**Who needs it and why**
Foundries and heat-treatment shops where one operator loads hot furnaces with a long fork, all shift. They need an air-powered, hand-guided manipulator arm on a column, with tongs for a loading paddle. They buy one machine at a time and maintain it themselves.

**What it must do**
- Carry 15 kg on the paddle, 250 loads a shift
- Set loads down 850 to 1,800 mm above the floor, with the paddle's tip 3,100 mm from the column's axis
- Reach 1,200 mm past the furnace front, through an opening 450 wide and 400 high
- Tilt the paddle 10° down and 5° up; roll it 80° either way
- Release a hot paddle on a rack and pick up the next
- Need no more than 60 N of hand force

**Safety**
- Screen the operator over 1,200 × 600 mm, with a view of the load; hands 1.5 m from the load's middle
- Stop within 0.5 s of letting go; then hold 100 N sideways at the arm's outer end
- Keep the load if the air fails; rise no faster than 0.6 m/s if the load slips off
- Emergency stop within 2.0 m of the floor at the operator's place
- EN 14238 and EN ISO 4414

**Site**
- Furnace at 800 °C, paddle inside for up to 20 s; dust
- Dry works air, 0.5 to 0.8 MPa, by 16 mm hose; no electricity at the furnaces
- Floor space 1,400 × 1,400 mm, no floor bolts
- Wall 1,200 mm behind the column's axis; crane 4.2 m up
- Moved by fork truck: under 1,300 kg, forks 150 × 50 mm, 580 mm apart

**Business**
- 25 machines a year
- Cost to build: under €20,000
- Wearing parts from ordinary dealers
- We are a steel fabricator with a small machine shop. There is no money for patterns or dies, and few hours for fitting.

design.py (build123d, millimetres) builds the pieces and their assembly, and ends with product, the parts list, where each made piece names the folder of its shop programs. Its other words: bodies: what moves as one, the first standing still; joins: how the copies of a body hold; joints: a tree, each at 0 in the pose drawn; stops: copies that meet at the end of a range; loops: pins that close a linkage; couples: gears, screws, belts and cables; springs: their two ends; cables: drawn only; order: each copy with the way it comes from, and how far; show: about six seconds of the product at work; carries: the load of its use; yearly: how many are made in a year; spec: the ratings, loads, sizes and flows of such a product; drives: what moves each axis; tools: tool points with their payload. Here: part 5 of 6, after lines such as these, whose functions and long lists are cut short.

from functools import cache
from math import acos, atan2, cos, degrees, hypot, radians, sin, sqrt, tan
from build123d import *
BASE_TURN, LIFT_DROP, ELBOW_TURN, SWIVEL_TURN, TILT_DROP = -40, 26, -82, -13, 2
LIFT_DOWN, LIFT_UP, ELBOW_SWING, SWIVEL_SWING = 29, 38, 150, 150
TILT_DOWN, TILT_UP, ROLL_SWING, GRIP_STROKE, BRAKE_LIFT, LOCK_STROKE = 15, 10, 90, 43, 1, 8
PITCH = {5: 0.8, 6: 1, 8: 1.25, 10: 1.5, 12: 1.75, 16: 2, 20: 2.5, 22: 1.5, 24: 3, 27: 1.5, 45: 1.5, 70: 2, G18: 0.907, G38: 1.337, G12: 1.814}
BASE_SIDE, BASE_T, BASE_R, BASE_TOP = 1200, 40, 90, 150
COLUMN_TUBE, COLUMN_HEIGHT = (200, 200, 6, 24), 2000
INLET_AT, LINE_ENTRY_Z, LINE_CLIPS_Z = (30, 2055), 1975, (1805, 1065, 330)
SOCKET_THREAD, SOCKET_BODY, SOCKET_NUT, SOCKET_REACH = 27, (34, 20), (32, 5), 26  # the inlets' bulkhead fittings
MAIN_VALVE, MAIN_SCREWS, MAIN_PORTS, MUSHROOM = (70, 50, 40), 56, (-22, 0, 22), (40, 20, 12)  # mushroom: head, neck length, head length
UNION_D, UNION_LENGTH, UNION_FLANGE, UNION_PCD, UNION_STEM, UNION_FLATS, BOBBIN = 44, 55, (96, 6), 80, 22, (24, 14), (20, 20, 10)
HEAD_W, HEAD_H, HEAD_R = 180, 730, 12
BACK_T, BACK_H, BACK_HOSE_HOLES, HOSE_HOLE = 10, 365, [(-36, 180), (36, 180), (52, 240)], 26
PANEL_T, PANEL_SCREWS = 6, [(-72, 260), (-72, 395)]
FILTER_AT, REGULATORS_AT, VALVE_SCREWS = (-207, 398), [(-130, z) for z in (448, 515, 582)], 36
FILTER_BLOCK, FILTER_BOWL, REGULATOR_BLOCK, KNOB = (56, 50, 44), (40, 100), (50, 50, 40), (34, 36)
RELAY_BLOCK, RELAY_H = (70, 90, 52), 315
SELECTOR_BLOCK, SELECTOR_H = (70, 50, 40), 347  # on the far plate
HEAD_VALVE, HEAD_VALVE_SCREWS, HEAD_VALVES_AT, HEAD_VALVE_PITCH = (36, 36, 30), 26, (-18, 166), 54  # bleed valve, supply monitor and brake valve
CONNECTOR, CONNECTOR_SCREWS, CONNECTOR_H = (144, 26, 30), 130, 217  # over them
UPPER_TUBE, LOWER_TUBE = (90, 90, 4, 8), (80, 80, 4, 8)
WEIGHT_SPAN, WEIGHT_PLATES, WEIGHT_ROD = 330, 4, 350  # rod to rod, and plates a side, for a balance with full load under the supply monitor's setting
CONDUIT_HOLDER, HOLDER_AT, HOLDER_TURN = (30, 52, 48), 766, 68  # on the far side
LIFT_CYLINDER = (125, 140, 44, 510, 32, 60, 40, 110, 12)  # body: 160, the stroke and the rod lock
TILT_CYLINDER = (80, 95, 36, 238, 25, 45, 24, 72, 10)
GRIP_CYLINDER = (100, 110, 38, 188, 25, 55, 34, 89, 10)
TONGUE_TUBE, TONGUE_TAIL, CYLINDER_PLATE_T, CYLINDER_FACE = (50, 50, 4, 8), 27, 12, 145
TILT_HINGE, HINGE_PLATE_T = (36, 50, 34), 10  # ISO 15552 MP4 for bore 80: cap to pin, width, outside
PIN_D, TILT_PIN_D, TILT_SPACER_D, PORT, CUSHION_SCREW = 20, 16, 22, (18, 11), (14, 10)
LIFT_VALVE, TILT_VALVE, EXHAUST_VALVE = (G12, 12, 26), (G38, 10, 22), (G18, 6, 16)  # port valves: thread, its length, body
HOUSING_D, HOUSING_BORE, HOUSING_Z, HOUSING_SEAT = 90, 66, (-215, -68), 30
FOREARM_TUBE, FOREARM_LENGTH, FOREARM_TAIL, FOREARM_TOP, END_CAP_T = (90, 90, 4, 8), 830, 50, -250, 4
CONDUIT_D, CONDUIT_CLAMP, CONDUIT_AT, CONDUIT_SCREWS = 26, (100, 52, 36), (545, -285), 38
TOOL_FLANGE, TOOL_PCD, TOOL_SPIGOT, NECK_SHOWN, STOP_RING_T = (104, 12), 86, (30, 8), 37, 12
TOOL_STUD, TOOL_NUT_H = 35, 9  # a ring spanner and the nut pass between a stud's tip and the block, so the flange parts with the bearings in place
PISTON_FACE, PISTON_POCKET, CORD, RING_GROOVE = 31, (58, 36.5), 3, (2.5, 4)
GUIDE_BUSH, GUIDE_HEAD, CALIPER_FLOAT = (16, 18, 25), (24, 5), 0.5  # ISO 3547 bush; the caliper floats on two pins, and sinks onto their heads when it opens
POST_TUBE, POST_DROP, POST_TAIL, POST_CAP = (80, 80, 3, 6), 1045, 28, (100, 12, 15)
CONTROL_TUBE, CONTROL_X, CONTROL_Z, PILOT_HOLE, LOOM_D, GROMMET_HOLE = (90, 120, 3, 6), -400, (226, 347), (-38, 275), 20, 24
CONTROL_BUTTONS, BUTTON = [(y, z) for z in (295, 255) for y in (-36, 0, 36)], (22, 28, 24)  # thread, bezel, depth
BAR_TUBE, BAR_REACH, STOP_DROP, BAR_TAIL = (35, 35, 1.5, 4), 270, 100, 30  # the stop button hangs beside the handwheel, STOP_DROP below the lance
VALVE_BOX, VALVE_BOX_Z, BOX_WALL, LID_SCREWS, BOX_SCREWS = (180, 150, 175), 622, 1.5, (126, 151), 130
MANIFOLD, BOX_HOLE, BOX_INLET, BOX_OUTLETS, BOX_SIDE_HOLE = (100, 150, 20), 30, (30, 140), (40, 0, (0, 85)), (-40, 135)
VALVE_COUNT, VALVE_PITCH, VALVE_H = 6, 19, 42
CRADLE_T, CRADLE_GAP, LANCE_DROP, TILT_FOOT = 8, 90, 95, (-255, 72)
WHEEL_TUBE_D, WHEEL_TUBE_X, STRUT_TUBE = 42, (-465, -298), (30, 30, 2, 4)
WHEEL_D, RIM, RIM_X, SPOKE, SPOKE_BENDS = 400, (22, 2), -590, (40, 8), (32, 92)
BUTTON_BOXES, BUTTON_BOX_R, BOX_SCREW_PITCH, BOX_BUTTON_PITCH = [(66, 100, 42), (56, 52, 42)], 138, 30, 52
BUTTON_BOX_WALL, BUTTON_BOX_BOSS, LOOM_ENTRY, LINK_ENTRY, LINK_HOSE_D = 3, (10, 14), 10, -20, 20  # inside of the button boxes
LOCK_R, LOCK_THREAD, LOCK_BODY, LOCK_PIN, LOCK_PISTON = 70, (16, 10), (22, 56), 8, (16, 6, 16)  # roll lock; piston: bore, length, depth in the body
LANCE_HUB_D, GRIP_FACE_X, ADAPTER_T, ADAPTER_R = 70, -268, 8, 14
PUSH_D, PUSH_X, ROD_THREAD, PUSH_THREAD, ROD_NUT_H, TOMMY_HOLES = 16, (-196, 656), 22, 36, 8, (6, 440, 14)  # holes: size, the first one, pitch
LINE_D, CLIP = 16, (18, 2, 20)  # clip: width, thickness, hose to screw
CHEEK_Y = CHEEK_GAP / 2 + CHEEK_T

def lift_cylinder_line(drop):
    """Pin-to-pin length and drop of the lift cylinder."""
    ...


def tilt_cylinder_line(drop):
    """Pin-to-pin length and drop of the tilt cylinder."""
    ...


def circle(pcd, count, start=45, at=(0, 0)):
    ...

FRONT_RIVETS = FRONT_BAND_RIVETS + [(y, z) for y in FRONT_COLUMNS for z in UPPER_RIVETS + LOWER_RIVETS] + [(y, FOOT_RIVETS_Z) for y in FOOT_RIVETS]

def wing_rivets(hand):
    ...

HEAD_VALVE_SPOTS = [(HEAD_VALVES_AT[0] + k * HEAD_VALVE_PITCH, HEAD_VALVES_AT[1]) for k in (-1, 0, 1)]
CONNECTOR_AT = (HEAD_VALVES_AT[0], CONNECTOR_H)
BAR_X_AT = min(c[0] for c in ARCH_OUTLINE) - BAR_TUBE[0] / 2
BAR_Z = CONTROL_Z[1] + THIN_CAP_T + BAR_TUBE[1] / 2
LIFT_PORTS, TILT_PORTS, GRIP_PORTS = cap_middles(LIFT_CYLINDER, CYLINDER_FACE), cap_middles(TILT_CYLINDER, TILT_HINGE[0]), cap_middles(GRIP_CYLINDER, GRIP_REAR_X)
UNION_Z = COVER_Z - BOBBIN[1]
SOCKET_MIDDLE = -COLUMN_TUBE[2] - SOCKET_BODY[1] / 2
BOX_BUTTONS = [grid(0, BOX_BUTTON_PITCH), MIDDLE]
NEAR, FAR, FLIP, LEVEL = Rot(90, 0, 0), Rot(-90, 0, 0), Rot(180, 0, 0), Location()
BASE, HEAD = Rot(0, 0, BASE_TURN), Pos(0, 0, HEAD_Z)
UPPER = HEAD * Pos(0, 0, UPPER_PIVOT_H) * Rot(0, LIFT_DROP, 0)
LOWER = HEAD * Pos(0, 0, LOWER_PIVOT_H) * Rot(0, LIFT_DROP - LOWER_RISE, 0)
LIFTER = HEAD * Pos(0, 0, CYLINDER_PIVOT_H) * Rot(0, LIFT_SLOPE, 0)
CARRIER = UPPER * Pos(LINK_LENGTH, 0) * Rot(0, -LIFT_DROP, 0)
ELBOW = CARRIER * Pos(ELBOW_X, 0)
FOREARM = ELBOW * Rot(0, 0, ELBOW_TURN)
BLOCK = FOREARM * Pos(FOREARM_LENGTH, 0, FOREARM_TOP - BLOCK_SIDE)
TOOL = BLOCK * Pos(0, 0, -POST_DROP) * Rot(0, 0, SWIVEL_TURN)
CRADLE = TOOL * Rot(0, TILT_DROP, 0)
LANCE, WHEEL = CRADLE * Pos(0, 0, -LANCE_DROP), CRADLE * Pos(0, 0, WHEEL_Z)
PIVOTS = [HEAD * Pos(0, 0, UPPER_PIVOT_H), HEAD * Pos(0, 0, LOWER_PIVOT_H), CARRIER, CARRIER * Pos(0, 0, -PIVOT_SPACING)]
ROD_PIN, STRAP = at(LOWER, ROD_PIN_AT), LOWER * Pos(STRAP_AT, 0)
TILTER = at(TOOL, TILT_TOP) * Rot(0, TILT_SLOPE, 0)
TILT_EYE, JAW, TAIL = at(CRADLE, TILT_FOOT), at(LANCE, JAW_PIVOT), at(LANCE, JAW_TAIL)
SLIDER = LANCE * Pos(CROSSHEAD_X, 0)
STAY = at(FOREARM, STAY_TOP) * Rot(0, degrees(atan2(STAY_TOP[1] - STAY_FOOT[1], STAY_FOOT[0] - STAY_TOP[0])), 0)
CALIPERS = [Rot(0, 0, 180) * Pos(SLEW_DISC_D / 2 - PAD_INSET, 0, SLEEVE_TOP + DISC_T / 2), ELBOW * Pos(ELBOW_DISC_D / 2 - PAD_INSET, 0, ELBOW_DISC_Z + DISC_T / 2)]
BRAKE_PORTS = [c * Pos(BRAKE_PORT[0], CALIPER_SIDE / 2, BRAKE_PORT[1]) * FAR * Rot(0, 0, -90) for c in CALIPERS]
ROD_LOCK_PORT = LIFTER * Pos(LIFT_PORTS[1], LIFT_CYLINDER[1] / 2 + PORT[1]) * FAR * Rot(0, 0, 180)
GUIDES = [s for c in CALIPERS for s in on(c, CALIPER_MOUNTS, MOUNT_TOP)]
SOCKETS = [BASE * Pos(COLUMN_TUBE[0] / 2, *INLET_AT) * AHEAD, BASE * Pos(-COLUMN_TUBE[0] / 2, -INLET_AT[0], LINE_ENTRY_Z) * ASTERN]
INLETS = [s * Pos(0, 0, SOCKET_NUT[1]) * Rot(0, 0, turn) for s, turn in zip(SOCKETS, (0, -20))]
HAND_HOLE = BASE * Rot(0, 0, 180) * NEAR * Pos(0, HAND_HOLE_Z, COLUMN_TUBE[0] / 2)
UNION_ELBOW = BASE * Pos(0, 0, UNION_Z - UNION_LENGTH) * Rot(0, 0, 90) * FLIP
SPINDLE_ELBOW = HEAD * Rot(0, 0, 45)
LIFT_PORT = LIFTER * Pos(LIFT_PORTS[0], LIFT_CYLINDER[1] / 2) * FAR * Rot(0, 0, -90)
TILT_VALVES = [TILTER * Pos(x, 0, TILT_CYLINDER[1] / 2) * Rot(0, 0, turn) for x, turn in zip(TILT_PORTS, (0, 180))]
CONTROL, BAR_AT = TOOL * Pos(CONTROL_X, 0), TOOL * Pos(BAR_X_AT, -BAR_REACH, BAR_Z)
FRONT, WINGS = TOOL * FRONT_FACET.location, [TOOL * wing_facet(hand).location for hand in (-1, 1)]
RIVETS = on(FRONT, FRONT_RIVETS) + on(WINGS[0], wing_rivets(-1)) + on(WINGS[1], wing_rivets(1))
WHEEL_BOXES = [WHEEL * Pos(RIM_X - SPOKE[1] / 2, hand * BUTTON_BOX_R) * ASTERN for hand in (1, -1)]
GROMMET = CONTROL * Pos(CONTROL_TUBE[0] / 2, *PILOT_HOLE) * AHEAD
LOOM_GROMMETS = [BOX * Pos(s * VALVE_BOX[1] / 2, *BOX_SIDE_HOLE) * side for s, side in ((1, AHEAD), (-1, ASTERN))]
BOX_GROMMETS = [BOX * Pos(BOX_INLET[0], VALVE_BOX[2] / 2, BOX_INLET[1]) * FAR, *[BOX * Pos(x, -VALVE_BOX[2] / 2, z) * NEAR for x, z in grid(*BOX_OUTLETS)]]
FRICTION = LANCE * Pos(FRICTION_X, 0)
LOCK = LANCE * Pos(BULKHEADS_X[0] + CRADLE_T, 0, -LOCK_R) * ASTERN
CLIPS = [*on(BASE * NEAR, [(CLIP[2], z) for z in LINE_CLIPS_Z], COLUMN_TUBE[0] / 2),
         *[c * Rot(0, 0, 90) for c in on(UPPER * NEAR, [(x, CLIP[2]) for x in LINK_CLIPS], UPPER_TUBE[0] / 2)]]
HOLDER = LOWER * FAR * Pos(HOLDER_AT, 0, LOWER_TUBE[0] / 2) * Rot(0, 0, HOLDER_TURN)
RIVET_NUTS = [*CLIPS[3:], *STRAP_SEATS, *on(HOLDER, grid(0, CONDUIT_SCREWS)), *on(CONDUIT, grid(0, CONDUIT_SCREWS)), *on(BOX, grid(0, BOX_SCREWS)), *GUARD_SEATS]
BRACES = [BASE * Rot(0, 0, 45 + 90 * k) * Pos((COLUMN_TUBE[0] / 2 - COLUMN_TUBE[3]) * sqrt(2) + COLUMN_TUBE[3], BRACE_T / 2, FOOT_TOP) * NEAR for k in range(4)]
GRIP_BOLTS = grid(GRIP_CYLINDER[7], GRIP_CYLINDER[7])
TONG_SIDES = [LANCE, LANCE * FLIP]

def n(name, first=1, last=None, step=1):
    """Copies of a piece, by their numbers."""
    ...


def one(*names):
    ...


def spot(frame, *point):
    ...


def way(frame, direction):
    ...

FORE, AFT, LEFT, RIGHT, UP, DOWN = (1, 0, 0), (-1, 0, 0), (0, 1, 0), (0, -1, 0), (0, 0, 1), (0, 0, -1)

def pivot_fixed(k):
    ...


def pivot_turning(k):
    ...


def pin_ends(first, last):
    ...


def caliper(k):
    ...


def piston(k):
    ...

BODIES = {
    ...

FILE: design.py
    "upper link": [*one("Upper link", "Splice plate", "Link tail"), *n("Weight sleeve", 1, 2), *n("Weight rod", 1, 2), *n("Counterweight", 1, 2 * WEIGHT_PLATES), *n("Weight washer", 1, 4), *n("Weight nut", 1, 4),
                   *n("Upper diaphragm", 1, 2), *pivot_turning(1), *pivot_turning(3), *n("Hose clip", 4, 6), *n("Clip screw", 4, 6), *n("Rivet nut", 1, 3)],
    "lift barrel": [*one("Lift cylinder", "Cylinder tongue", "Cylinder hub", "Cylinder pin", "Cylinder plate", "Lift port valve"), *n("Quick exhaust valve", 3), *n("Cylinder screw", 1, 4), *n("Small shim", 1, 2), *n("Small bearing inner", 1, 2), *pin_ends(1, 2)],
    "lift rod": one("Lift piston rod"),
    "elbow carrier": [*n("Elbow plate", 1, 2), *n("Elbow brake block", 1, 2), *one("Elbow web", "Stop web", "Elbow front", "Elbow housing", "Elbow buffer"), *n("Spindle bearing cup", 1, 2), *n("Spindle seal", 1, 2),
                      *pivot_fixed(3), *pivot_fixed(4), *n("Guide bush", 3, 4)],
    "elbow caliper": caliper(2),
    "elbow brake": piston(2),
    "forearm": [*one("Forearm", "Forearm cap", "Elbow spindle", "Disc driver", "Elbow disc", "Spindle lock nut", "Clevis hub", "Clevis screw", "Clevis nut", "Stay", "Saddle", "Saddle strap", "Conduit clamp",
                     "Swivel block", "Swivel lug", "End cover"),
                *[c for name in ("Spindle bearing cone", "Seal ring", "Top ear", "Foot ear", "Trunnion", "Stay nut", "Conduit screw") for c in n(name, 1, 2)], *pin_ends(14, 17),
                *n("Saddle screw with thread lock", 1, 5), *n("Rivet nut", 10, 11), *n("Spindle bearing cup", 3, 4), *n("Spindle seal", 3), *n("Friction pad", 2), *n("Friction spring", 2), *n("Friction screw", 2)],
    "tool frame": [*one("Post", "Post cap", "Swivel spindle", "Swivel stop", "Tilt hub", "Hanger", "Shield lug", "Arch pin", "Control box", "Control cap", "Control arm", "Control bar", "Box plug",
                        "Valve box", "Valve manifold", "Valve box lid", "Grommet", "Stop button valve", "Shield", "Front gauze", "Front frame", "Foot strip"),
                   *[c for name in ("Flanged bush", "Tube plug", "Loom grommet", "Hinge spacer", "Hanger cap", "Hanger ear", "Arch", "Manifold screw", "Wing gauze", "Wing frame") for c in n(name, 1, 2)],
                   *[c for name in ("Tool stud", "Tool nut", "Lid screw", "Upper strip", "Lower strip") for c in n(name, 1, 4)], *n("Box grommet", 1, 3), *n("Button nut", 1, 7), *n("Rivet nut", 12, 13),
                   *n("Spindle bearing cone", 3, 4), *n("Spindle lock nut", 2), *n("Push button valve", 1, 6), *n("Rivet", 1, len(RIVETS)), *n("Shield screw with thread lock", 1, 6), *pin_ends(9, 10)],
    "tilt barrel": one("Tilt cylinder") + n("Tilt port valve", 1, 2),
    "tilt rod": one("Tilt piston rod"),
    "cradle": [*one("Lance housing", "Rear bulkhead", "Front bulkhead", "Cross plate", "Wheel tube", "Wheel strut", "Cradle pin", "Eye pin", "Roll stop screw", "Roll lock", "Friction boss", "Friction pad", "Friction spring", "Friction screw", "Chain", "Chain guard"),
               *[c for name in ("Cradle plate", "Eye spacer", "Lance bearing outer", "Guard screw") for c in n(name, 1, 2)], *n("Rivet nut", 14, 15), *n("Flanged bush", 3, 4), *pin_ends(5, 8)],
    "roll lock": one("Roll lock pin"),
    "handwheel": [*one("Wheel shaft", "Sprocket", "Sprocket pin", "Wheel hub", "Wheel pin", "Wheel spoke", "Wheel rim", "Left button box", "Right button box"),
                  *n("Button box screw", 1, 4), *n("Push button valve", 7, 9), *pin_ends(13, 13)],
    "lance": [*one("Lance", "Lance hub", "Roll sector", "Grip plate", "Grip cylinder", "Sprocket plate", "Sprocket stub", "Tong back", "Slideway", "Crosshead keeper", "Setting screw", "Setting nut", "Fixed jaw", "Jaw pin", "Paddle bar", "Paddle"),
              *[c for name in ("Lance bearing inner", "Hub screw", "Tong plate", "Tong bar", "Tong cover", "Pivot spacer") for c in n(name, 1, 2)],
              *n("Sprocket", 2), *n("Sprocket pin", 2), *n("Grip cylinder screw", 1, 8), *n("Cover screw", 1, 8), *n("Slideway screw", 1, 10), *pin_ends(11, 12)],
    "push rod": one("Grip piston rod", "Push rod", "Crosshead") + n("Rod nut", 1, 2),
    "toggle": n("Toggle link", 1, 2) + n("Toggle pin", 1, 2),
    "jaw": one("Moving jaw"),
}


def joined(how, these, those):
    return [[a, b, how] for a in these for b in those]


def paired(how, these, those):
    return [[a, b, how] for a, b in zip(these, those)]


# All welds are MAG fillets, TIG on the thin tubes and on stainless steel. The head plates are welded on mandrels through their seats.
JOINS = [
    *joined("weld", n("Fork tube", 1, 2), one("Base plate")),
    *joined("weld", one("Column"), one("Foot plate", "Column flange")), *joined("weld", n("Brace", 1, 4), one("Column", "Foot plate")),
    *joined("weld", one("Sleeve flange"), one("Slew sleeve")),
    *joined("weld", one("Slew spindle", "Head back") + n("Head plate", 1, 2), one("Head disc")), *joined("weld", n("Head plate", 1, 2), one("Head back")),
    *joined("weld", one("Splice plate"), one("Upper link", "Link tail")), *joined("weld", n("Link hub", 1, 3, 2), one("Upper link")), *joined("weld", n("Weight sleeve", 1, 2), one("Link tail")),
    *joined("weld", n("Link hub", 2) + one("Lower link"), one("Link root")),
    *joined("weld", n("Upper diaphragm", 1, 2), one("Upper link")), *joined("weld", one("Lower diaphragm"), one("Lower link")),
    *joined("weld", n("Link cheek", 1, 2) + n("Bolt sleeve", 1, 2) + one("Link block"), one("Lower link")), *joined("weld", n("Link hub", 4), n("Link cheek", 1, 2)),
    *joined("weld", n("Rod lug", 1, 2), one("Rod bracket")), *joined("weld", one("Cylinder hub", "Cylinder plate"), one("Cylinder tongue")),
    *joined("weld", one("Elbow web", "Stop web"), one("Elbow housing") + n("Elbow plate", 1, 2)), *joined("weld", one("Elbow front"), n("Elbow plate", 1, 2) + n("Elbow brake block", 1, 2)),
    *joined("weld", one("Forearm cap", "Elbow spindle", "Disc driver", "Swivel block"), one("Forearm")), *joined("weld", one("Swivel lug"), one("Swivel block")),
    *joined("weld", n("Top ear", 1, 2), one("Clevis hub")), *joined("weld", n("Foot ear", 1, 2), one("Saddle")),
    *joined("weld", one("Post cap", "Tilt hub", "Hanger", "Shield lug") + n("Arch", 1, 2), one("Post")), *joined("weld", n("Hanger cap", 1, 2) + n("Hanger ear", 1, 2), one("Hanger")),
    *joined("weld", one("Control box", "Control arm") + n("Arch", 1, 2), one("Control cap")), *joined("weld", one("Control bar") + n("Arch", 1, 2), one("Control arm")),
    *joined("weld", one("Rear bulkhead", "Front bulkhead", "Cross plate"), n("Cradle plate", 1, 2)), *joined("weld", one("Rear bulkhead", "Front bulkhead", "Friction boss"), one("Lance housing")),
    *joined("weld", one("Wheel tube", "Wheel strut"), one("Cross plate")), *joined("weld", one("Wheel hub", "Wheel rim"), one("Wheel spoke")),
    *joined("weld", one("Roll sector", "Grip plate"), one("Lance hub")), *joined("weld", one("Sprocket stub"), one("Sprocket plate")),
    *joined("weld", one("Lance"), one("Tong back")), *joined("weld", one("Tong back", "Fixed jaw") + n("Tong bar", 1, 2), n("Tong plate", 1, 2)), *joined("weld", one("Paddle"), one("Paddle bar")),
    *joined("press", n("Slew bearing cup", 1, 2) + one("Slew seal"), one("Slew sleeve")), *joined("press", n("Slew bearing cone", 1, 2), one("Slew spindle")),
    *joined("press", n("Spindle bearing cup", 1, 2) + n("Spindle seal", 1, 2), one("Elbow housing")), *joined("press", n("Spindle bearing cone", 1, 2), one("Elbow spindle")),
    *joined("press", n("Spindle bearing cup", 3, 4) + n("Spindle seal", 3) + one("End cover"), one("Swivel block")), *joined("press", n("Spindle bearing cone", 3, 4), one("Swivel spindle")),
    *paired("press", n("Pivot bearing outer", 1, 8), n("Pivot housing", 1, 8)), *paired("press", n("Small bearing outer", 1, 2), n("Small housing", 1, 2)),
    *joined("press", n("Lance bearing outer", 1, 2), one("Lance housing")),
    *paired("press", n("Guide bush", 1, 4), 2 * one("Slew brake block") + n("Elbow brake block", 1, 2)),
    *joined("press", n("Flanged bush", 1, 2), one("Tilt hub")), *joined("press", n("Flanged bush", 3, 4), one("Wheel tube")),
    *paired("press", n("Sprocket pin", 1, 2), one("Wheel shaft", "Sprocket stub")), *joined("press", one("Wheel pin"), one("Wheel shaft")), *paired("press", n("Tube plug", 1, 2), one("Control arm", "Control bar")),
    *joined("press", one("Box plug"), one("Control box")), *paired("snap", n("Hole plug", 1, 2), n("Head plate", 1, 2)),
    *joined("snap", one("Grommet"), one("Control box")), *joined("snap", n("Box grommet", 1, 3) + n("Loom grommet", 1, 2), one("Valve box")),
    *joined("crimp", one("Buffer nut"), one("Link root")),
    *[join for first, last, tube in ((1, 3, "Upper link"), (4, 7, "Link root"), (8, 9, "Lower link"), (10, 11, "Forearm"), (12, 13, "Post"), (14, 15, "Wheel strut")) for join in joined("crimp", n("Rivet nut", first, last), one(tube))],
    *paired("glue", n("Brake pad", 1, 4), ["Brake body-1", "Brake piston-1", "Brake body-2", "Brake piston-2"]),
    *joined("clamp", one("Saddle strap"), one("Forearm")),
]


def joint(name, kind, parent, child, frame, axis, span=None, **more):
    return {"name": name, "type": kind, "on": parent, "moves": child, "at": spot(frame), "axis": way(frame, axis), **({"range": [round(v, 2) for v in span]} if span else {}), **more}


ELBOW_RANGE = (-ELBOW_SWING - ELBOW_TURN, ELBOW_SWING - ELBOW_TURN)
SWIVEL_RANGE = (-SWIVEL_SWING - SWIVEL_TURN, SWIVEL_SWING - SWIVEL_TURN)

JOINTS = [
    joint("slew", "hinge", "base", "head", HEAD, UP, holds_by=["Brake pad-2", "Slew disc-1"]),  # slew, elbow, swivel and roll are moved by hand
    joint("lift", "hinge", "head", "lower link", PIVOTS[1], RIGHT, (LIFT_DROP - LIFT_DOWN, LIFT_DROP + LIFT_UP)),
    joint("upper pivot", "hinge", "head", "upper link", PIVOTS[0], RIGHT),
    joint("carrier pivot", "hinge", "lower link", "elbow carrier", PIVOTS[3], RIGHT),
    joint("lift cylinder pivot", "hinge", "head", "lift barrel", LIFTER, RIGHT),
    joint("lift stroke", "slide", "lift barrel", "lift rod", LIFTER * Pos(CYLINDER_FACE + LIFT_CYLINDER[3], 0), FORE),
    joint("elbow", "hinge", "elbow carrier", "forearm", ELBOW * Pos(0, 0, sum(HOUSING_Z) / 2), UP, ELBOW_RANGE, holds_by=["Brake pad-4", "Elbow disc-1"]),
    joint("swivel", "hinge", "forearm", "tool frame", BLOCK, UP, SWIVEL_RANGE, holds_by=["Friction pad-2", "Swivel stop-1"], after={"elbow": -ELBOW_TURN}),  # the tool swings its whole way clear of the column when the arm is stretched
    joint("tilt", "hinge", "tool frame", "cradle", TOOL, RIGHT, (TILT_DROP - TILT_DOWN, TILT_DROP + TILT_UP)),
    joint("tilt cylinder pivot", "hinge", "tool frame", "tilt barrel", TILTER, RIGHT),
    joint("tilt stroke", "slide", "tilt barrel", "tilt rod", TILTER * Pos(TILT_HINGE[0] + TILT_CYLINDER[3], 0), FORE),
    joint("roll", "hinge", "cradle", "lance", LANCE, FORE, (-ROLL_SWING, ROLL_SWING), holds_by=["Friction pad-1", "Lance-1"], after={"roll lock": LOCK_STROKE}),
    joint("roll lock", "slide", "cradle", "roll lock", LOCK, DOWN, (0, LOCK_STROKE), holds_by="load"),  # air draws the pin back against its spring
    joint("handwheel", "hinge", "cradle", "handwheel", WHEEL * Pos(sum(WHEEL_TUBE_X) / 2, 0), FORE, (-ROLL_SWING, ROLL_SWING)),  # chained 1:1 to the lance, whose stop it shares
    joint("grip", "slide", "lance", "push rod", LANCE * Pos(GRIP_FACE_X, 0), AFT, (0, GRIP_STROKE)),
    joint("toggle", "hinge", "push rod", "toggle", SLIDER, RIGHT),
    joint("jaw", "hinge", "lance", "jaw", JAW, RIGHT),
    joint("slew caliper", "slide", "head", "slew caliper", GUIDES[0], UP, (-CALIPER_FLOAT, 0), holds_by="load", after={"slew brake": BRAKE_LIFT}),  # a shut caliper stands on the disc by its pads
    joint("elbow caliper", "slide", "elbow carrier", "elbow caliper", GUIDES[2], UP, (-CALIPER_FLOAT, 0), holds_by="load", after={"elbow brake": BRAKE_LIFT}),
    joint("slew brake", "slide", "slew caliper", "slew brake", CALIPERS[0] * Pos(0, 0, PISTON_FACE), UP, (0, BRAKE_LIFT), holds_by="load"),  # air lifts each brake's piston against its spring
    joint("elbow brake", "slide", "elbow caliper", "elbow brake", CALIPERS[1] * Pos(0, 0, PISTON_FACE), UP, (0, BRAKE_LIFT), holds_by="load"),
]
LOOPS = [{"between": [a, b], "at": spot(frame), "axis": way(frame, RIGHT)} for a, b, frame in (
    ("upper link", "elbow carrier", CARRIER), ("lift rod", "lower link", ROD_PIN), ("tilt rod", "cradle", TILT_EYE), ("toggle", "jaw", TAIL))]
STOPS = [{"joint": name, "at": value, "between": [a, b]} for name, value, a, b in (
    ("lift", LIFT_DROP - LIFT_DOWN, "Lift piston rod-1", "Lift cylinder-1"), ("lift", LIFT_DROP + LIFT_UP, "Lift piston rod-1", "Lift cylinder-1"),  # there the lift buffer is 4 short of the upper link
    *(("tilt", v, "Tilt piston rod-1", "Tilt cylinder-1") for v in (TILT_DROP - TILT_DOWN, TILT_DROP + TILT_UP)),
    *(("elbow", v, "Disc driver-1", "Elbow buffer-1") for v in ELBOW_RANGE),
    *(("swivel", v, "Swivel stop-1", "Swivel lug-1") for v in SWIVEL_RANGE),
    *(("roll", v, "Roll sector-1", "Roll stop screw-1") for v in (-ROLL_SWING, ROLL_SWING)),
    *(("roll lock", v, "Roll lock pin-1", "Roll lock-1") for v in (0, LOCK_STROKE)),
    ("grip", 0, "Moving jaw-1", "Paddle bar-1"), ("grip", GRIP_STROKE, "Grip piston rod-1", "Grip cylinder-1"),
    ("slew caliper", 0, "Brake pad-1", "Slew disc-1"), ("slew caliper", -CALIPER_FLOAT, "Guide pin-1", "Slew brake block-1"),
    ("elbow caliper", 0, "Brake pad-3", "Elbow disc-1"), ("elbow caliper", -CALIPER_FLOAT, "Guide pin-3", "Elbow brake block-1"),
    ("slew brake", 0, "Brake pad-2", "Slew disc-1"), ("slew brake", BRAKE_LIFT, "Brake piston-1", "Brake cap-1"),
    ("elbow brake", 0, "Brake pad-4", "Elbow disc-1"), ("elbow brake", BRAKE_LIFT, "Brake piston-2", "Brake cap-2"))]

WORKING_MPA, SUPPLY_MPA, GRIP_MPA = 0.7, 0.8, 0.3  # the filter-regulator passes no more than the first; through the toggle, the tongs' own regulator gives 10 kN at the jaws


def levers(line, up, down):
    """A cylinder's lever about its joint, in metres, at each degree of the range."""
    return [abs(line(a + 0.5)[0] - line(a - 0.5)[0]) / radians(1) / 1000 for a in range(-up, down + 1)]


def cylinder_drive(name, by, cylinder, arms, speed, pressure=WORKING_MPA):
    """Thrust at the regulated pressure: rated on the shortest lever of the range, peak on the longest."""
    thrust = pressure * radians(180) * cylinder[0] ** 2 / 4
    return {"joint": name, "by": one(*by), "rated": round(thrust * min(arms)), "peak": round(thrust * max(arms)), "speed": speed, "brake": True}  # the lift's brake is its rod lock; that of tilt and grip, a piloted check valve on each port


DRIVES = [
    cylinder_drive("lift", ("Lift cylinder", "Lift piston rod"), LIFT_CYLINDER, levers(lift_cylinder_line, LIFT_UP, LIFT_DOWN), 25),
    cylinder_drive("tilt", ("Tilt cylinder", "Tilt piston rod"), TILT_CYLINDER, levers(tilt_cylinder_line, TILT_UP, TILT_DOWN), 20),
    cylinder_drive("grip", ("Grip cylinder", "Grip piston rod"), GRIP_CYLINDER, [1], 50, GRIP_MPA),
]


def put(names, frame=LEVEL, direction=None, travel=100):
    return {"put": names, **({"from": way(frame, direction), "travel": travel} if direction else {})}


def dodge(names, frame, *moves):
    """A way in of several straight moves, listed from the place outward."""
    return {"put": names, "path": [[round(v * Vector(move).length, 3) for v in way(frame, move)] for move in moves]}


def each(names, places, travel=100):
    """Copies that come one by one along the Z of their places."""
    return [put([name], place, UP, travel) for name, place in zip(names, places)]


def sides(name, first, frame, travel=100):
    """A near and a far copy, each from its own side."""
    return [put(n(name, first), frame, RIGHT, travel), put(n(name, first + 1), frame, LEFT, travel)]


def group(name, *steps):
    return {"group": name, "steps": list(steps)}


def secure(first, frame):
    return sides("Pin washer", first, frame) + sides("Pin screw with thread lock", first, frame)


def pivot(k, size="Pivot", screw="Housing screw"):
    """Both bearings of a pivot, their shims, housings and screws."""
    return [step for e, side in ((2 * k - 1, RIGHT), (2 * k, LEFT)) for step in (
        put(n(f"{size} shim", e), LEVEL, side), put(n(f"{size} bearing outer", e) + n(f"{size} bearing inner", e), LEVEL, side),
        put(n(f"{size} housing", e), LEVEL, side), put(n(screw, 4 * e - 3, 4 * e), LEVEL, side))]


def link_pivot(k):
    return [put(n("Link pin", k), LEVEL, RIGHT, 300), *pivot(k), *sides("Pivot washer", 2 * k - 1, LEVEL), *sides("Pivot screw with thread lock", 2 * k - 1, LEVEL)]


def tapered(name, k, direction, travel):
    return put(n(f"{name} cup", k) + n(f"{name} cone", k), LEVEL, direction, travel)


def rivet_nuts(first, last):
    return each(n("Rivet nut", first, last), RIVET_NUTS[first - 1:], 40)


def brake(k):
    return [group(f"piston {k}", put(n("Brake piston", k)), put(n("Brake pad", 2 * k), LEVEL, DOWN), put(n("Rod O-ring", k), LEVEL, DOWN), put(n("Piston O-ring", k), LEVEL, UP)),
            group(f"caliper {k}", put(n("Brake body", k)), put(n("Brake pad", 2 * k - 1), LEVEL, UP, 120), put([f"@piston {k}"], LEVEL, UP), put(n("Brake spring", k), LEVEL, UP),
                  put(n("Brake cap", k), LEVEL, UP), put(n("Brake cap screw", 4 * k - 3, 4 * k), LEVEL, UP), put(n("Quick exhaust valve", k), BRAKE_PORTS[k - 1], UP)),
            put(n("Guide bush", 2 * k - 1, 2 * k), LEVEL, UP), put(n("Guide pin", 2 * k - 1, 2 * k), LEVEL, UP),
            put(n("Brake shim", 2 * k - 1, 2 * k), CALIPERS[k - 1], FORE), put([f"@caliper {k}"], CALIPERS[k - 1], FORE, 200), put(n("Brake mount screw", 2 * k - 1, 2 * k), LEVEL, UP)]


FRONT_COUNT, WING_COUNT = len(FRONT_RIVETS), len(wing_rivets(1))
ORDER = [
    group("base", put(one("Base plate")), put(n("Fork tube", 1, 2), BASE, DOWN)),
    *[group(f"foot {k}", put(n("Levelling foot", k)), put(n("Foot nut", k), BASE, UP)) for k in range(1, 5)],
    group("stand", put(["@base"]), *[put([f"@foot {k}"], BASE, DOWN, 150) for k in range(1, 5)]),
    put(["@stand"]),
    group("column", put(one("Foot plate")), put(one("Column"), BASE, UP), *[put(n("Brace", k + 1), b, (1, 1, 0)) for k, b in enumerate(BRACES)], put(one("Column flange"), BASE, UP)),
    put(["@column"], BASE, UP), put(n("Foot washer", 1, 4), BASE, UP), put(n("Foot bolt", 1, 4), BASE, UP),
    *[dodge(n("Inlet socket", k + 1), s, (0, 0, -60), (0, 250, 0)) for k, s in enumerate(SOCKETS)], *each(n("Socket nut", 1, 2), SOCKETS),

    group("sleeve", put(one("Slew sleeve")), put(one("Sleeve flange"), BASE, UP)),
    group("head", put(one("Head disc")), put(one("Slew spindle"), LEVEL, DOWN), put(one("Head back"), LEVEL, UP), *sides("Head plate", 1, LEVEL)),
    group("slew unit", put(["@sleeve"]), put(one("Disc spacer"), BASE, UP), put(one("Slew disc"), BASE, UP), put(n("Disc screw", 1, 8), BASE, UP), tapered("Slew bearing", 2, UP, 100), put(one("Slew seal"), BASE, UP),
          put(["@head"], LEVEL, UP, 320), tapered("Slew bearing", 1, DOWN, 100), put(one("Slew lock nut"), BASE, DOWN), put(one("Sleeve cover"), BASE, DOWN), put(n("Sleeve cover screw", 1, 4), BASE, DOWN),
          put(n("Union bobbin", 1, 2), BASE, DOWN), put(one("Rotary union body", "Rotary union rotor"), BASE, DOWN), put(n("Union screw", 1, 2), BASE, DOWN), put(one("Union elbow"), BASE, DOWN)),
    put(["@slew unit"], BASE, UP, 450), *each(n("Flange screw", 1, 8), 8 * [FLIP]), *each(n("Inlet elbow", 1, 2), INLETS),
    group("main stop", put(one("Hand hole cover")), put(one("Main stop valve"), HAND_HOLE, DOWN), put(n("Main valve screw", 1, 2), HAND_HOLE, UP)),
    put(["@main stop"], HAND_HOLE, UP), put(n("Hand hole screw", 1, 4), HAND_HOLE, UP),
    put(one("Slew brake block"), LEVEL, UP), put(n("Block screw", 1, 2), LEVEL, UP), *brake(1),
    put(one("Spindle elbow"), LEVEL, UP, 800), put(one("Reservoir"), LEVEL, FORE, 250), put(n("Reservoir screw", 1, 2), LEVEL, AFT), put(one("Relay valve"), LEVEL, AFT), put(n("Relay screw", 1, 2), LEVEL, AFT),
    group("panel", put(one("Valve panel")), put(one("Filter regulator") + n("Balance regulator", 1, 3), LEVEL, LEFT), put(n("Panel screw", 1, 8), LEVEL, RIGHT),
          put(one("Reservoir bleed valve", "Supply monitor", "Brake valve", "Line connector"), LEVEL, LEFT), put(n("Head valve screw", 1, 8), LEVEL, LEFT)),
    put(["@panel"], LEVEL, LEFT), put(n("Panel screw", 9, 10), LEVEL, LEFT), put(one("Balance selector"), LEVEL, LEFT), put(n("Selector screw", 1, 2), LEVEL, LEFT), *sides("Hole plug", 1, LEVEL),

    group("lower link", put(one("Lower link")), put(one("Lower diaphragm"), LOWER, FORE),
          put(one("Link root"), LOWER, AFT), put(n("Link hub", 2), LOWER, RIGHT, 150), put(n("Bolt sleeve", 1, 2) + one("Link block"), LOWER, UP), *sides("Link cheek", 1, LOWER), put(n("Link hub", 4), LOWER, RIGHT, 150)),
    group("rod bracket", put(one("Rod bracket")), *sides("Rod lug", 1, LOWER)),
    group("fitted lower link", put(["@lower link"]), put(["@rod bracket"], LOWER, DOWN), put(n("Bracket screw", 1, 2), LOWER, UP, 150), put(one("Bracket bar"), LOWER, DOWN, 180),
          put(n("Bracket washer", 1, 2), LOWER, DOWN), put(n("Bracket nut", 1, 2), LOWER, DOWN),
          *rivet_nuts(4, 9), put(one("Buffer nut"), LOWER, UP), put(one("Conduit holder"), HOLDER, UP), put(n("Holder screw", 1, 2), HOLDER, UP),
          put(one("Stop strap"), LOWER, UP), put(n("Strap screw with thread lock", 1, 3, 2), LOWER, RIGHT), put(n("Strap screw with thread lock", 2, 4, 2), LOWER, LEFT), put(one("Lift buffer"), LOWER, UP)),
    group("cylinder mount", put(one("Cylinder tongue")), put(one("Cylinder hub"), LIFTER, RIGHT, 150), put(one("Cylinder plate"), LIFTER, FORE)),
    group("lift cylinder", put(["@cylinder mount"]), put(one("Lift cylinder", "Lift piston rod"), LIFTER, FORE), put(n("Cylinder screw", 1, 4), LIFTER, AFT), put(one("Lift port valve"), LIFT_PORT, UP),
          put(n("Quick exhaust valve", 3), ROD_LOCK_PORT, UP)),
    put(["@lift cylinder"], LEVEL, FORE, 250), put(one("Cylinder pin"), LEVEL, RIGHT, 300), *pivot(1, "Small", "Small housing screw"), *secure(1, LEVEL),
    put(["@fitted lower link"], LOWER, UP, 500), *link_pivot(2), put(n("Rod spacer", 1, 2), LOWER, DOWN), put(one("Rod pin"), LEVEL, RIGHT, 150), *secure(3, LEVEL),
    group("upper link", put(one("Upper link")), put(n("Upper diaphragm", 1), UPPER, AFT), put(n("Upper diaphragm", 2), UPPER, FORE),
          put(n("Link hub", 1, 3, 2), UPPER, RIGHT, 150), put(one("Splice plate"), UPPER, AFT), put(one("Link tail"), UPPER, AFT), put(n("Weight sleeve", 1, 2), UPPER, RIGHT, 150)),
    put(["@upper link"], LEVEL, UP, 300), *link_pivot(1), put(one("Head spacer"), LEVEL, UP), put(n("Spacer screw", 1, 3, 2), LEVEL, RIGHT), put(n("Spacer screw", 2, 4, 2), LEVEL, LEFT),

    group("carrier", put(one("Elbow housing")), put(one("Stop web"), LEVEL, DOWN), put(one("Elbow web"), LEVEL, UP), *sides("Elbow plate", 1, LEVEL), put(one("Elbow front"), LEVEL, FORE), put(n("Elbow brake block", 1, 2), LEVEL, FORE)),
    group("forearm", put(one("Forearm")), put(one("Elbow spindle"), LEVEL, UP, 150), put(one("Forearm cap"), FOREARM, AFT), put(one("Disc driver"), LEVEL, UP, 150), put(one("Swivel block"), FOREARM, FORE), put(one("Swivel lug"), LEVEL, DOWN)),
    group("saddle", put(one("Saddle")), put(n("Foot ear", 1, 2), LEVEL, UP)),
    group("fitted forearm", put(["@forearm"]), put(one("Elbow disc"), LEVEL, UP, 260), put(n("Seal ring", 1), LEVEL, UP, 260), put(["@saddle"], LEVEL, UP), dodge(one("Saddle strap"), FOREARM, (-45, 0, 0), (0, 0, -150)),
          put(n("Saddle screw with thread lock", 1, 4), LEVEL, DOWN), put(n("Saddle screw with thread lock", 5), LEVEL, UP), *rivet_nuts(10, 11), put(one("Conduit clamp"), FOREARM, RIGHT), put(n("Conduit screw", 1, 2), FOREARM, RIGHT)),
    group("clevis", put(one("Clevis hub")), *sides("Top ear", 1, FOREARM)),
    group("pinned clevis", put(["@clevis"]), put(n("Trunnion", 1), FOREARM, RIGHT), *secure(14, FOREARM)),
    group("elbow unit", put(["@carrier"]), put(one("Elbow buffer"), LEVEL, DOWN), tapered("Spindle bearing", 1, DOWN, 100), put(n("Spindle seal", 1), LEVEL, DOWN),
          put(["@fitted forearm"], LEVEL, DOWN, 260), tapered("Spindle bearing", 2, UP, 200), put(n("Seal ring", 2), LEVEL, UP, 200), put(n("Spindle seal", 2), LEVEL, UP, 200), put(n("Spindle lock nut", 1), LEVEL, UP, 200),
          put(["@pinned clevis"], LEVEL, UP, 150), put(one("Clevis screw"), FOREARM, LEFT, 120), put(one("Clevis nut"), FOREARM, RIGHT, 200), put(n("Trunnion", 2), FOREARM, RIGHT), *secure(16, FOREARM),
          put(one("Stay"), STAY, AFT, 800), put(n("Stay nut", 1), STAY, AFT, 40), put(n("Stay nut", 2), STAY, FORE, 25)),
    put(["@elbow unit"], LEVEL, FORE, 200), *link_pivot(3), *link_pivot(4), *brake(2),

    group("tool frame", put(one("Post")), put(one("Tilt hub"), TOOL, RIGHT), put(one("Post cap"), TOOL, UP), put(one("Hanger"), TOOL, FORE), put(n("Hanger cap", 1), TOOL, DOWN), put(n("Hanger cap", 2), TOOL, UP),
          put(n("Hanger ear", 1), TOOL, LEFT), put(n("Hanger ear", 2), TOOL, RIGHT), put(one("Shield lug"), TOOL, FORE), *sides("Arch", 1, TOOL),
          put(one("Control cap"), TOOL, DOWN), put(one("Control box"), TOOL, DOWN), put(one("Control arm"), TOOL, (-1, 0, 1)), put(one("Control bar"), TOOL, DOWN)),
    group("post", put(["@tool frame"]), *sides("Flanged bush", 1, TOOL), put(n("Tool stud", 1, 4), TOOL, UP),
          put(n("Push button valve", 1, 6) + one("Stop button valve"), TOOL, AFT), *[dodge(n("Button nut", k), TOOL, (BUTTON[2] - 1, 0, 0), (0, 0, -100)) for k in range(1, 8)],
          put(one("Grommet"), GROMMET, UP, 30), put(n("Tube plug", 1), TOOL, LEFT), put(n("Tube plug", 2), TOOL, DOWN), put(one("Box plug"), TOOL, DOWN),
          *rivet_nuts(12, 13), put(one("Valve box"), TOOL, AFT, 400), *each(n("Box grommet", 1, 3) + n("Loom grommet", 1, 2), BOX_GROMMETS + LOOM_GROMMETS, 30), put(one("Valve manifold"), TOOL, AFT, 250), put(n("Manifold screw", 1, 2), TOOL, AFT, 250),
          put(one("Valve box lid"), TOOL, AFT), put(n("Lid screw", 1, 4), TOOL, AFT)),
    group("swivel spindle", put(one("Swivel spindle")), put(one("Swivel stop"), TOOL, UP, 200)),
    tapered("Spindle bearing", 3, DOWN, 100), put(n("Spindle seal", 3), LEVEL, DOWN), put(["@swivel spindle"], LEVEL, DOWN, 150), tapered("Spindle bearing", 4, UP, 100), put(n("Spindle lock nut", 2), LEVEL, UP), put(one("End cover"), LEVEL, UP),
    put(["@post"], LEVEL, DOWN), *[dodge(n("Tool nut", k), TOOL, (0, 0, TOOL_NUT_H + 4), (2 * x, 2 * y, 0)) for k, (x, y) in enumerate(circle(TOOL_PCD, 4), 1)],
    *[put(n(name, 2), FOREARM, AFT) for name in ("Friction pad", "Friction spring", "Friction screw")],
    put(n("Weight rod", 1, 2), LEVEL, RIGHT, 400), *[step for k in range(WEIGHT_PLATES) for step in sides("Counterweight", 2 * k + 1, LEVEL, 200)],
    *[step for name in ("Weight washer", "Weight nut") for first in (1, 3) for step in sides(name, first, LEVEL)],
    group("tilt cylinder", put(one("Tilt cylinder", "Tilt piston rod")), put(n("Tilt port valve", 1, 2), TILTER, UP)),
    put(["@tilt cylinder"], TILTER, FORE, 100), put(n("Hinge spacer", 1, 2), TOOL, UP, 50), put(one("Arch pin"), TOOL, RIGHT, 150), *secure(9, TOOL),

    group("cradle", put(one("Lance housing")), put(one("Friction boss"), LANCE, UP), put(one("Rear bulkhead"), LANCE, AFT), put(one("Front bulkhead"), LANCE, FORE), *sides("Cradle plate", 1, CRADLE),
          put(one("Cross plate"), CRADLE, AFT), put(one("Wheel tube"), CRADLE, AFT), put(one("Wheel strut"), CRADLE, UP)),
    group("wheel shaft", put(one("Wheel shaft")), put(n("Sprocket", 1), WHEEL, AFT), put(n("Sprocket pin", 1), WHEEL, UP)),
    group("fitted cradle", put(["@cradle"]), put(n("Flanged bush", 3), WHEEL, AFT), put(n("Flanged bush", 4), WHEEL, FORE), put(one("Roll stop screw"), LANCE, AFT), *rivet_nuts(14, 15),
          {**put(one("Roll lock", "Roll lock pin"), LANCE, FORE, 40), "lead": PITCH[LOCK_THREAD[0]], "at": spot(LOCK)},
          put(n("Lance bearing outer", 1) + n("Lance bearing inner", 1), LANCE, AFT), put(n("Lance bearing outer", 2) + n("Lance bearing inner", 2), LANCE, FORE),
          put(["@wheel shaft"], WHEEL, AFT, 200), put(n("Pin washer", 13), WHEEL, FORE), put(n("Pin screw with thread lock", 13), WHEEL, FORE)),
    put(["@fitted cradle"], CRADLE, DOWN, 200), put(one("Cradle pin"), CRADLE, RIGHT, 150), *secure(5, CRADLE),
    *each(n("Eye spacer", 1, 2), 2 * [CRADLE * Rot(0, 45, 0)], 70), put(one("Eye pin"), CRADLE, RIGHT, 150), *secure(7, CRADLE),
    group("shield", put(one("Shield")), put(one("Front gauze"), FRONT, DOWN), put(one("Front frame"), FRONT, DOWN), put(n("Upper strip", 1, 2) + n("Lower strip", 1, 2) + one("Foot strip"), FRONT, DOWN), put(n("Rivet", 1, FRONT_COUNT), FRONT, UP),
          *[step for k, w in enumerate(WINGS) for step in (put(n("Wing gauze", k + 1), w, DOWN), put(n("Wing frame", k + 1), w, DOWN), put(n("Upper strip", k + 3) + n("Lower strip", k + 3), w, DOWN),
                                                           put(n("Rivet", FRONT_COUNT + k * WING_COUNT + 1, FRONT_COUNT + (k + 1) * WING_COUNT), w, UP))]),
    put(["@shield"], TOOL, FORE, 200), put(n("Shield screw with thread lock", 1, 6), TOOL, FORE),

    group("tongs", put(one("Tong back")), put(one("Lance"), LANCE, AFT), put(n("Tong plate", 1), LANCE, RIGHT), put(one("Fixed jaw") + n("Tong bar", 1, 2), LANCE, LEFT), put(n("Tong plate", 2), LANCE, LEFT)),
    group("linkage", put(one("Moving jaw")), put(n("Toggle pin", 2), LANCE, RIGHT), put(n("Toggle link", 1), LANCE, RIGHT), put(n("Toggle pin", 1), LANCE, LEFT), put(one("Crosshead"), LANCE, LEFT), put(n("Toggle link", 2), LANCE, LEFT)),
    group("paddle", put(one("Paddle bar")), put(one("Paddle"), LANCE, FORE)),
    group("fitted tongs", put(["@tongs"]), put(one("Slideway"), LANCE, UP, 150), put(n("Slideway screw", 1, 5, 2), LANCE, RIGHT), put(n("Slideway screw", 2, 6, 2), LANCE, LEFT),
          put(one("Setting screw"), LANCE, DOWN), put(one("Setting nut"), LANCE, DOWN)),
    put(["@fitted tongs"], LANCE, FORE, 400),
    *[dodge(one(name), FRICTION, (0, 0, 160), (0, -450, 0)) for name in ("Friction pad", "Friction spring", "Friction screw")],
    group("lance hub", put(one("Lance hub")), put(one("Roll sector"), LANCE, FORE), put(one("Grip plate"), LANCE, AFT)),
    group("sprocket plate", put(one("Sprocket plate")), put(one("Sprocket stub"), LANCE, AFT)),
    group("push rod", put(one("Push rod")), put(n("Rod nut", 1), LANCE, AFT)),
    group("grip unit", put(["@lance hub"]), put(one("Grip cylinder", "Grip piston rod"), LANCE, AFT, 150), *[dodge(n("Grip cylinder screw", k + 1), LANCE, (28, 0, 0), (0, 2 * y, 2 * z)) for k, (y, z) in enumerate(GRIP_BOLTS)],
          put(["@push rod"], LANCE, FORE), put(["@sprocket plate"], LANCE, AFT), put(n("Grip cylinder screw", 5, 8), LANCE, AFT), put(n("Sprocket", 2), LANCE, AFT), put(n("Sprocket pin", 2), LANCE, UP)),
    put(["@grip unit"], LANCE, AFT, 1100), dodge(n("Hub screw", 1), LANCE, (0, 0, 20), (0, -300, 0)), put(n("Hub screw", 2), LANCE, DOWN),
    # With the tongs still uncovered, the nut is run onto the rod, and the rod is screwed into the crosshead and locked.
    dodge(n("Rod nut", 2), LANCE, (PUSH_THREAD, 0, 0), (0, 0, 150)), put(["@paddle"], LANCE, UP),
    {**put(["@linkage"], LANCE, UP, 150), "aside": {copy: [round(ROD_THREAD * v, 3) for v in way(LANCE, AFT)] for copy in one("Grip piston rod", "Push rod") + n("Rod nut", 1, 2)}},
    put(n("Pivot spacer", 1, 2), LANCE, UP), put(one("Jaw pin"), LANCE, RIGHT), *secure(11, LANCE),
    # The slideway is then raised until, on the paddle's bar, the cylinder stalls with its spare stroke in hand; its screws and nut lock it there.
    put(one("Crosshead keeper"), LANCE, UP), put(n("Slideway screw", 7, 9, 2), LANCE, RIGHT), put(n("Slideway screw", 8, 10, 2), LANCE, LEFT),
    *[step for k, side in enumerate(TONG_SIDES) for step in (put(n("Tong cover", k + 1), side, UP), put(n("Cover screw", 4 * k + 1, 4 * k + 4), side, UP))],
    {"put": one("Chain"), "in_place": "wound"},  # laid round both sprockets and shut with its joining link
    put(one("Chain guard"), WHEEL, AFT, 150), put(n("Guard screw", 1, 2), WHEEL, UP),
    group("handwheel", put(one("Wheel spoke")), put(one("Wheel hub"), WHEEL, FORE), put(one("Wheel rim"), WHEEL, AFT)),
    group("fitted handwheel", put(["@handwheel"]), put(one("Left button box", "Right button box"), WHEEL, AFT), put(n("Button box screw", 1, 4), WHEEL, FORE), put(n("Push button valve", 7, 9), WHEEL, AFT)),
    put(["@fitted handwheel"], WHEEL, AFT), put(one("Wheel pin"), WHEEL, UP),
    *rivet_nuts(1, 3), *each(n("Hose clip", 1, 6), CLIPS), *each(n("Clip screw", 1, 6), CLIPS),
]


def via(body, frame, *points):
    """Points of a hose in a frame; a point may bring the hose's direction there."""
    return [(body, Vector(spot(frame, *p[:3])), way(frame, p[3]) if len(p) > 3 else None) for p in points]


def hose(d, finish, *runs):
    stations = [s for run in runs for s in run]
    legs = [(b[1] - a[1]).normalized() for a, b in zip(stations, stations[1:])]
    headings = [(a + b).normalized() for a, b in zip(legs[:1] + legs, legs + legs[-1:])]
    return {"d": d, "finish": finish, "through": [[body, list(point), given or [round(v, 4) for v in heading]] for (body, point, given), heading in zip(stations, headings)]}


def mouth(body):
    """The mouth of an elbow fitting."""
    return 1.2 * body, 0, 7 + body / 2


def from_valve(row, y):
    return via("tool frame", TOOL, (VALVE_FACE, y, VALVE_ROWS[row], (-4, 0, -3)), (OUTLET_X, y, VALVE_ROWS[row] - 42, DOWN))


def tilt_hose(end, y, *points):
    return hose(8, BLACK, from_valve(0, y), via("tool frame", TOOL, (OUTLET_X, y, BOX_FLOOR - 10, DOWN), *points), via("tilt barrel", TILT_VALVES[end], (*mouth(TILT_VALVE[2]), AFT)))


def cross_pilot(hand):
    """The air that drives the tilt cylinder from one end opens the check valve at the other."""
    (rear, front), y, z = TILT_PORTS, hand * TILT_VALVE[2] / 2, TILT_CYLINDER[1] / 2 + mouth(TILT_VALVE[2])[2]
    return hose(4, BLUE, via("tilt barrel", TILTER, (rear, y, z, (0, hand, 0)), (rear + 20, y + hand * 20, z, FORE), (front - 20, y + hand * 20, z, FORE), (front, y, z, (0, -hand, 0))))


def grip_hose(end, y, *points):
    """It hangs in a loop, which the lance takes up as it rolls the port away."""
    along, out = GRIP_PORTS[end], GRIP_CYLINDER[1] / 2 + PORT[1]
    return hose(8, BLACK, from_valve(1, y), via("tool frame", TOOL, (OUTLET_X, y, BOX_FLOOR - 150, DOWN), (-150, y + 60, 250), (-215, y + 130, 130)),
                via("lance", LANCE, *points, (along, GRIP_LOOP[0], -out - GRIP_LOOP[1], RIGHT), (along, 0, -out, UP)))


def wheel_button_tubes(z):
    """One 4 mm tube, supply or signal, from the loom to each of the three buttons on the handwheel."""
    top, side, aslant = BUTTON_BOXES[0][1] / 2, (BUTTON[0] / 2 * sin(radians(30)), BUTTON[0] / 2 * cos(radians(30))), (-sin(radians(30)), -cos(radians(30)), 0)
    (_, lower), (_, upper) = BOX_BUTTONS[0]
    runs = [(0, (LOOM_ENTRY - 2, top, z, RIGHT), (side[0], upper + side[1], z, aslant)),
            (0, (LOOM_ENTRY, top, z, RIGHT), (15, upper - 4, z, RIGHT), (side[0], lower + side[1], z, aslant)),
            (0, (LOOM_ENTRY + 2, top, z, RIGHT), (20, upper - 12, z, RIGHT), (BUTTON_BOXES[0][0] / 2, LINK_ENTRY, z, (0.8, -0.6, 0))),
            (1, (-BUTTON_BOXES[1][0] / 2, 0, z, FORE), (-BUTTON[0] / 2, 0, z, FORE))]
    return [hose(4, BLUE, via("handwheel", WHEEL_BOXES[k], *points)) for k, *points in runs]


def stop_tube(aside, lead, *points):
    """From the stop button up the control bar, and through its arm into the control box."""
    x, bend = STOP_X + aside, 30
    return hose(4, BLUE, via("tool frame", CONTROL, (x, -BAR_REACH - lead, STOP_TOP, UP), (x, -BAR_REACH - lead, BAR_Z - bend, UP), (x, bend - BAR_REACH, BAR_Z + lead, LEFT),
                             (x, -bend, BAR_Z + lead, LEFT), (x, lead, CONTROL_Z[1] - 10, DOWN), *points))


BLACK, BLUE, TAN, CONDUIT_GREY = "black rubber", "#3a78c8 plastic", "#b99a66 rubber", "#3a3432 rubber"
OUTLET_X, BOX_FLOOR, BOX_ROOF = -POST_TUBE[0] / 2 - BOX_OUTLETS[2][1], VALVE_BOX_Z - VALVE_BOX[2] / 2, VALVE_BOX_Z + VALVE_BOX[2] / 2
INLET_X, SIDE_X, SIDE_Z = -POST_TUBE[0] / 2 - BOX_INLET[1], -POST_TUBE[0] / 2 - BOX_SIDE_HOLE[1], VALVE_BOX_Z + BOX_SIDE_HOLE[0]
LINE_Y, LOOM_Y, CONDUIT_Y = (-w / 2 - h for w, h in ((COLUMN_TUBE[0], LINE_D / 2 + CLIP[1]), (UPPER_TUBE[0], LINE_D / 2 + CLIP[1]), (FOREARM_TUBE[0], CONDUIT_CLAMP[2] / 2)))
FILTER_Y, FILTER_REACH, STUB_X = CHEEK_Y + PANEL_T + FILTER_BLOCK[2] / 2, FILTER_BLOCK[0] / 2 + 2 * PORT[1], -HEAD_W / 2 - PORT[1]
RELAY_X, RELAY_Y, RELAY_PORTS = -(HEAD_W + RELAY_BLOCK[2]) / 2, VALVE_SCREWS / 2, [RELAY_H + s * (RELAY_BLOCK[1] / 2 + PORT[1]) for s in (-1, 1)]
WHEEL_BOX_X, SELECTOR_Y, SELECTOR_HALF = RIM_X - SPOKE[1] / 2 - BUTTON_BOXES[0][2] / 2, CHEEK_Y + SELECTOR_BLOCK[2] / 2, (SELECTOR_BLOCK[0] / 2, SELECTOR_BLOCK[1] / 2)
VALVE_FACE, VALVE_ROWS = -POST_TUBE[0] / 2 - BOX_WALL - MANIFOLD[2] - VALVE_H, [VALVE_BOX_Z + (k - (VALVE_COUNT - 1) / 2) * VALVE_PITCH for k in range(VALVE_COUNT)]
HOLDER_ENDS = [(s * (CONDUIT_HOLDER[0] / 2 + 8), 0, CONDUIT_HOLDER[2] / 2, FORE) for s in (-1, 1)]
SLACK_LOOP, SLACK_D = UPPER * Pos(744, 128, -15) * Rot(0, 40, 0), 120
GRIP_LOOP = (75, 110)  # lowest point of the tongs' hoses, beside and under their ports
LOOM_END, BUTTON_TAILS, STOP_X = CONTROL_TUBE[0] / 2 - 5, BUTTON[2] - CONTROL_TUBE[0] / 2, BAR_X_AT - CONTROL_X
STOP_TOP = BUTTON[0] / 2 - LANCE_DROP - STOP_DROP
BIG_MOUTH, SPINDLE_MOUTH, BRAKE_MOUTH = mouth(24), mouth(18), mouth(EXHAUST_VALVE[2])
MAIN_MOUTHS = [(x, MAIN_VALVE[1] / 2 + PORT[1], -MAIN_VALVE[2] / 2) for x in MAIN_PORTS]
SUPPLY_CHAIN = CONTROL_BUTTONS[:3] + CONTROL_BUTTONS[:2:-1]
(BLEED_X, MONITOR_X, BRAKE_VALVE_X), ROW_Y, ROW_H = (x for x, _ in HEAD_VALVE_SPOTS), CHEEK_Y + PANEL_T + HEAD_VALVE[2] / 2, HEAD_VALVES_AT[1]
VALVE_HALF, CONNECTOR_ENDS, CONNECTOR_FACES = HEAD_VALVE[0] / 2, *([middle + s * size / 2 for s in (-1, 1)] for middle, size in zip(CONNECTOR_AT, CONNECTOR))

# The machine has no electrics. Its one rail is works air, 0.5 to 0.8 MPa, 400 l/min, through either column inlet, the main stop valve and the rotary
# union to the filter-regulator (0.7 MPa at most). Nothing on that way checks a back flow, so the regulator's take-off port falls with the supply.
#   Reservoir air, behind the regulator's non-return valve: relay valve, balance regulators, and the memory for loaded and bare.
#   Live air, from the take-off port through the supply monitor, which vents it under 0.45 MPa, while the reservoir still balances the full load:
#     brake valve, start valve, and the buttons by way of the stop button. Without it the bleed valve opens, and empties the reservoir in about 30 s.
#   Run air, from the start valve, which holds itself through the stop button: tilt, tongs, roll lock, free, and the pilot of the lift's check valve,
#     which so stays open while the arm is merely locked. The button start, or both left buttons of the handwheel together, set it.
# The stop button, the main stop valve on the column (1.69 m above the floor) and a failing supply each dump the run air: brakes, rod lock and roll
# lock shut by their springs, the check valves close all three cylinders, a stroke of the tongs ends where it is, and the balance stays as it was.
# To work on the locked-out machine, take the paddle out, lower the lance, and press the bleed button on each check valve; the rod lock holds the arm.
#   Free: only while the handwheel's right button is held, so the arm never leaves the operator's hand. It pilots the brake valve on the head, which
#     opens both brakes and the rod lock by 8 mm hoses; a quick-exhaust valve on each of the three shuts it within 0.25 s of the button.
#   Lift cylinder: relay valve, 10 mm tube, port valve. Its throttle holds the arm to 25 deg/s against a whole payload of unbalance.
#     The selector gives the relay one of three pressures: bare, 0.29 MPa (set as the tongs open, cleared as they shut); paddle, 0.34 MPa;
#     loaded, 0.42 MPa (buttons loaded and empty).
#   Roll lock: it holds the paddle level until the button tip is held. That button blocks free at once; 0.5 s later, with the arm locked, it clears
#     loaded and draws the pin.
#   Tilt cylinder: 5/3 valve, two 8 mm tubes. It moves only while the right button and the left box's raise or lower, 276 mm apart, are both held:
#     both hands are on the handwheel, clear of the gap under the control box. The port valves meter the air out for 20 deg/s, and then trap it.
#   Grip cylinder: regulator (0.3 MPa), 5/2 valve, two 8 mm tubes. The buttons shut and open act only together with a left button, and block free.
# Both two-hand blocks ask a fresh press of both buttons within 0.5 s. The control box has start, loaded, empty, tip, shut and open.
# The line along the arm holds a 6 mm tube (live air) and six of 4 mm (reservoir air, run, free, loaded, bare, brakes). The control box's loom holds
# eight 4 mm tubes (to and from the stop, six signals) and the handwheel's six, each in a bore of 16. Each such bundle is drawn as one hose, and tees
# and the pilot tubes of the grip's check valves are left out
CABLES = [
    hose(LINE_D, TAN, via("base", INLETS[0], (*BIG_MOUTH, FORE)),
         via("base", LEVEL, (200, 40, 2035), (240, 60, 1950), (255, 80, 1800), (225, 130, 1450), (165, 200, 1030), (120, 330, 520), (100, 470, 215), (60, 620, BASE_TOP + LINE_D))),
    hose(LINE_D, BLACK, via("base", INLETS[1], (*BIG_MOUTH, FORE)),
         via("base", BASE, (-96, -103, 1941), (-15, -111, 1886), *[(0, LINE_Y, z, DOWN) for z in LINE_CLIPS_Z], (-18, -127, 229), (-140, -260, 216), (-290, -220, 190), (-350, -80, 180), (-358, 40, BASE_TOP + LINE_D))),
    hose(10, BLACK, via("base", SOCKETS[0], (0, -SOCKET_REACH, SOCKET_MIDDLE, RIGHT)), via("base", BASE, (76, 46, 1900), (48, 72, 1800)), via("base", HAND_HOLE, (*MAIN_MOUTHS[0], RIGHT))),
    hose(10, BLACK, via("base", SOCKETS[1], (0, -SOCKET_REACH, SOCKET_MIDDLE, RIGHT)), via("base", BASE, (-84, 0, 1870), (-54, 56, 1800)), via("base", HAND_HOLE, (*MAIN_MOUTHS[2], RIGHT))),
    hose(10, BLACK, via("base", HAND_HOLE, (*MAIN_MOUTHS[1], LEFT)), via("base", BASE, (0, 43, UNION_Z - UNION_LENGTH - SPINDLE_MOUTH[2], RIGHT)), via("base", UNION_ELBOW, (*SPINDLE_MOUTH, AFT))),

    hose(10, BLACK, via("head", SPINDLE_ELBOW, (*SPINDLE_MOUTH, FORE)),
         via("head", HEAD, (50, 52, 59), (48, 56, 160), (5, 55, 232), (-70, 52, 240, AFT), (-100, 52, 240, AFT), (-160, 66, 200), (-215, 85, 152), (-295, 105, 150), (-322, FILTER_Y, 230), (-318, FILTER_Y, 345),
             (FILTER_AT[0] - FILTER_REACH, FILTER_Y, FILTER_AT[1], FORE))),
    hose(10, BLACK, via("head", HEAD, (FILTER_AT[0] + FILTER_REACH, FILTER_Y, FILTER_AT[1], FORE), (-106, 114, 347, DOWN), (-126, 132, 237), (-173, 105, 178), (-163, 56, 165), (STUB_X, *BACK_HOSE_HOLES[1], FORE))),
    hose(10, BLACK, via("head", HEAD, (STUB_X, *BACK_HOSE_HOLES[0], AFT), (-190, -66, 155), (-222, -25, 156), (-191, 23, 179), (RELAY_X, -RELAY_Y, RELAY_PORTS[0], UP))),
    hose(10, BLACK, via("head", HEAD, (RELAY_X, RELAY_Y, RELAY_PORTS[1], UP), (-94, 39, 415), (-35, 66, 400), (39, 60, 361)),
         via("lift barrel", LIFTER, (85, 58, 100), (135, 84, 88)), via("lift barrel", LIFT_PORT, (*mouth(LIFT_VALVE[2]), AFT))),
    hose(20, CONDUIT_GREY, via("head", HEAD, (RELAY_X, RELAY_Y, RELAY_PORTS[0], DOWN), (-217, 23, 157, AFT), (-324, 51, 270), (-279, 69, 420), (-248, 85, 530),
                               (REGULATORS_AT[-1][0] - REGULATOR_BLOCK[0] / 2, FILTER_Y, REGULATORS_AT[-1][1], FORE))),
    *[hose(6, BLUE, via("head", HEAD, *[(x, FILTER_Y, z + s * REGULATOR_BLOCK[1] / 2, UP) for (x, z), s in zip(pair, (1, -1))])) for pair in zip(REGULATORS_AT, REGULATORS_AT[1:])],
    *[hose(4, BLUE, via("head", HEAD, (x + REGULATOR_BLOCK[0] / 2, FILTER_Y, z, FORE), (lead, FILTER_Y, z - 60, DOWN), (lead, FILTER_Y, SELECTOR_H + SELECTOR_HALF[1], DOWN))) for (x, z), lead in zip(REGULATORS_AT, (-28, -20, -12))],
    hose(8, BLACK, via("head", HEAD, (-20, SELECTOR_Y, SELECTOR_H - SELECTOR_HALF[1], DOWN), (-70, 116, 272, AFT), (-122, 98, 290), (RELAY_X - 14, RELAY_BLOCK[0] / 2, RELAY_H, RIGHT))),  # selector to the relay's pilot
    hose(6, BLUE, via("head", HEAD, (FILTER_AT[0] + FILTER_BLOCK[0] / 2, FILTER_Y + 10, FILTER_AT[1] - 17, FORE), (-110, 148, 335), (-45, 165, 235), (MONITOR_X, 152, ROW_H + 14),
                      (MONITOR_X, ROW_Y + HEAD_VALVE[2] / 2, ROW_H + 8, RIGHT))),  # take-off port to the monitor
    hose(4, BLUE, via("head", HEAD, (MONITOR_X - VALVE_HALF, ROW_Y, ROW_H), (BLEED_X + VALVE_HALF, ROW_Y, ROW_H))),  # live air holds the bleed valve shut
    hose(6, BLUE, via("head", HEAD, (MONITOR_X + VALVE_HALF, ROW_Y, ROW_H), (BRAKE_VALVE_X - VALVE_HALF, ROW_Y, ROW_H))),  # live air to the brake valve
    hose(4, BLUE, via("head", HEAD, (-173, 105, 178), (BLEED_X - VALVE_HALF, ROW_Y, ROW_H, FORE))),  # reservoir air, from a tee after the non-return valve
    *[hose(d, BLUE, via("head", HEAD, (x, ROW_Y, ROW_H + VALVE_HALF), (x, ROW_Y, CONNECTOR_FACES[0])))
      for d, x in ((4, BLEED_X), (6, MONITOR_X), (4, BRAKE_VALVE_X - 8), (4, BRAKE_VALVE_X + 4))],  # reservoir air, live air, free, brakes
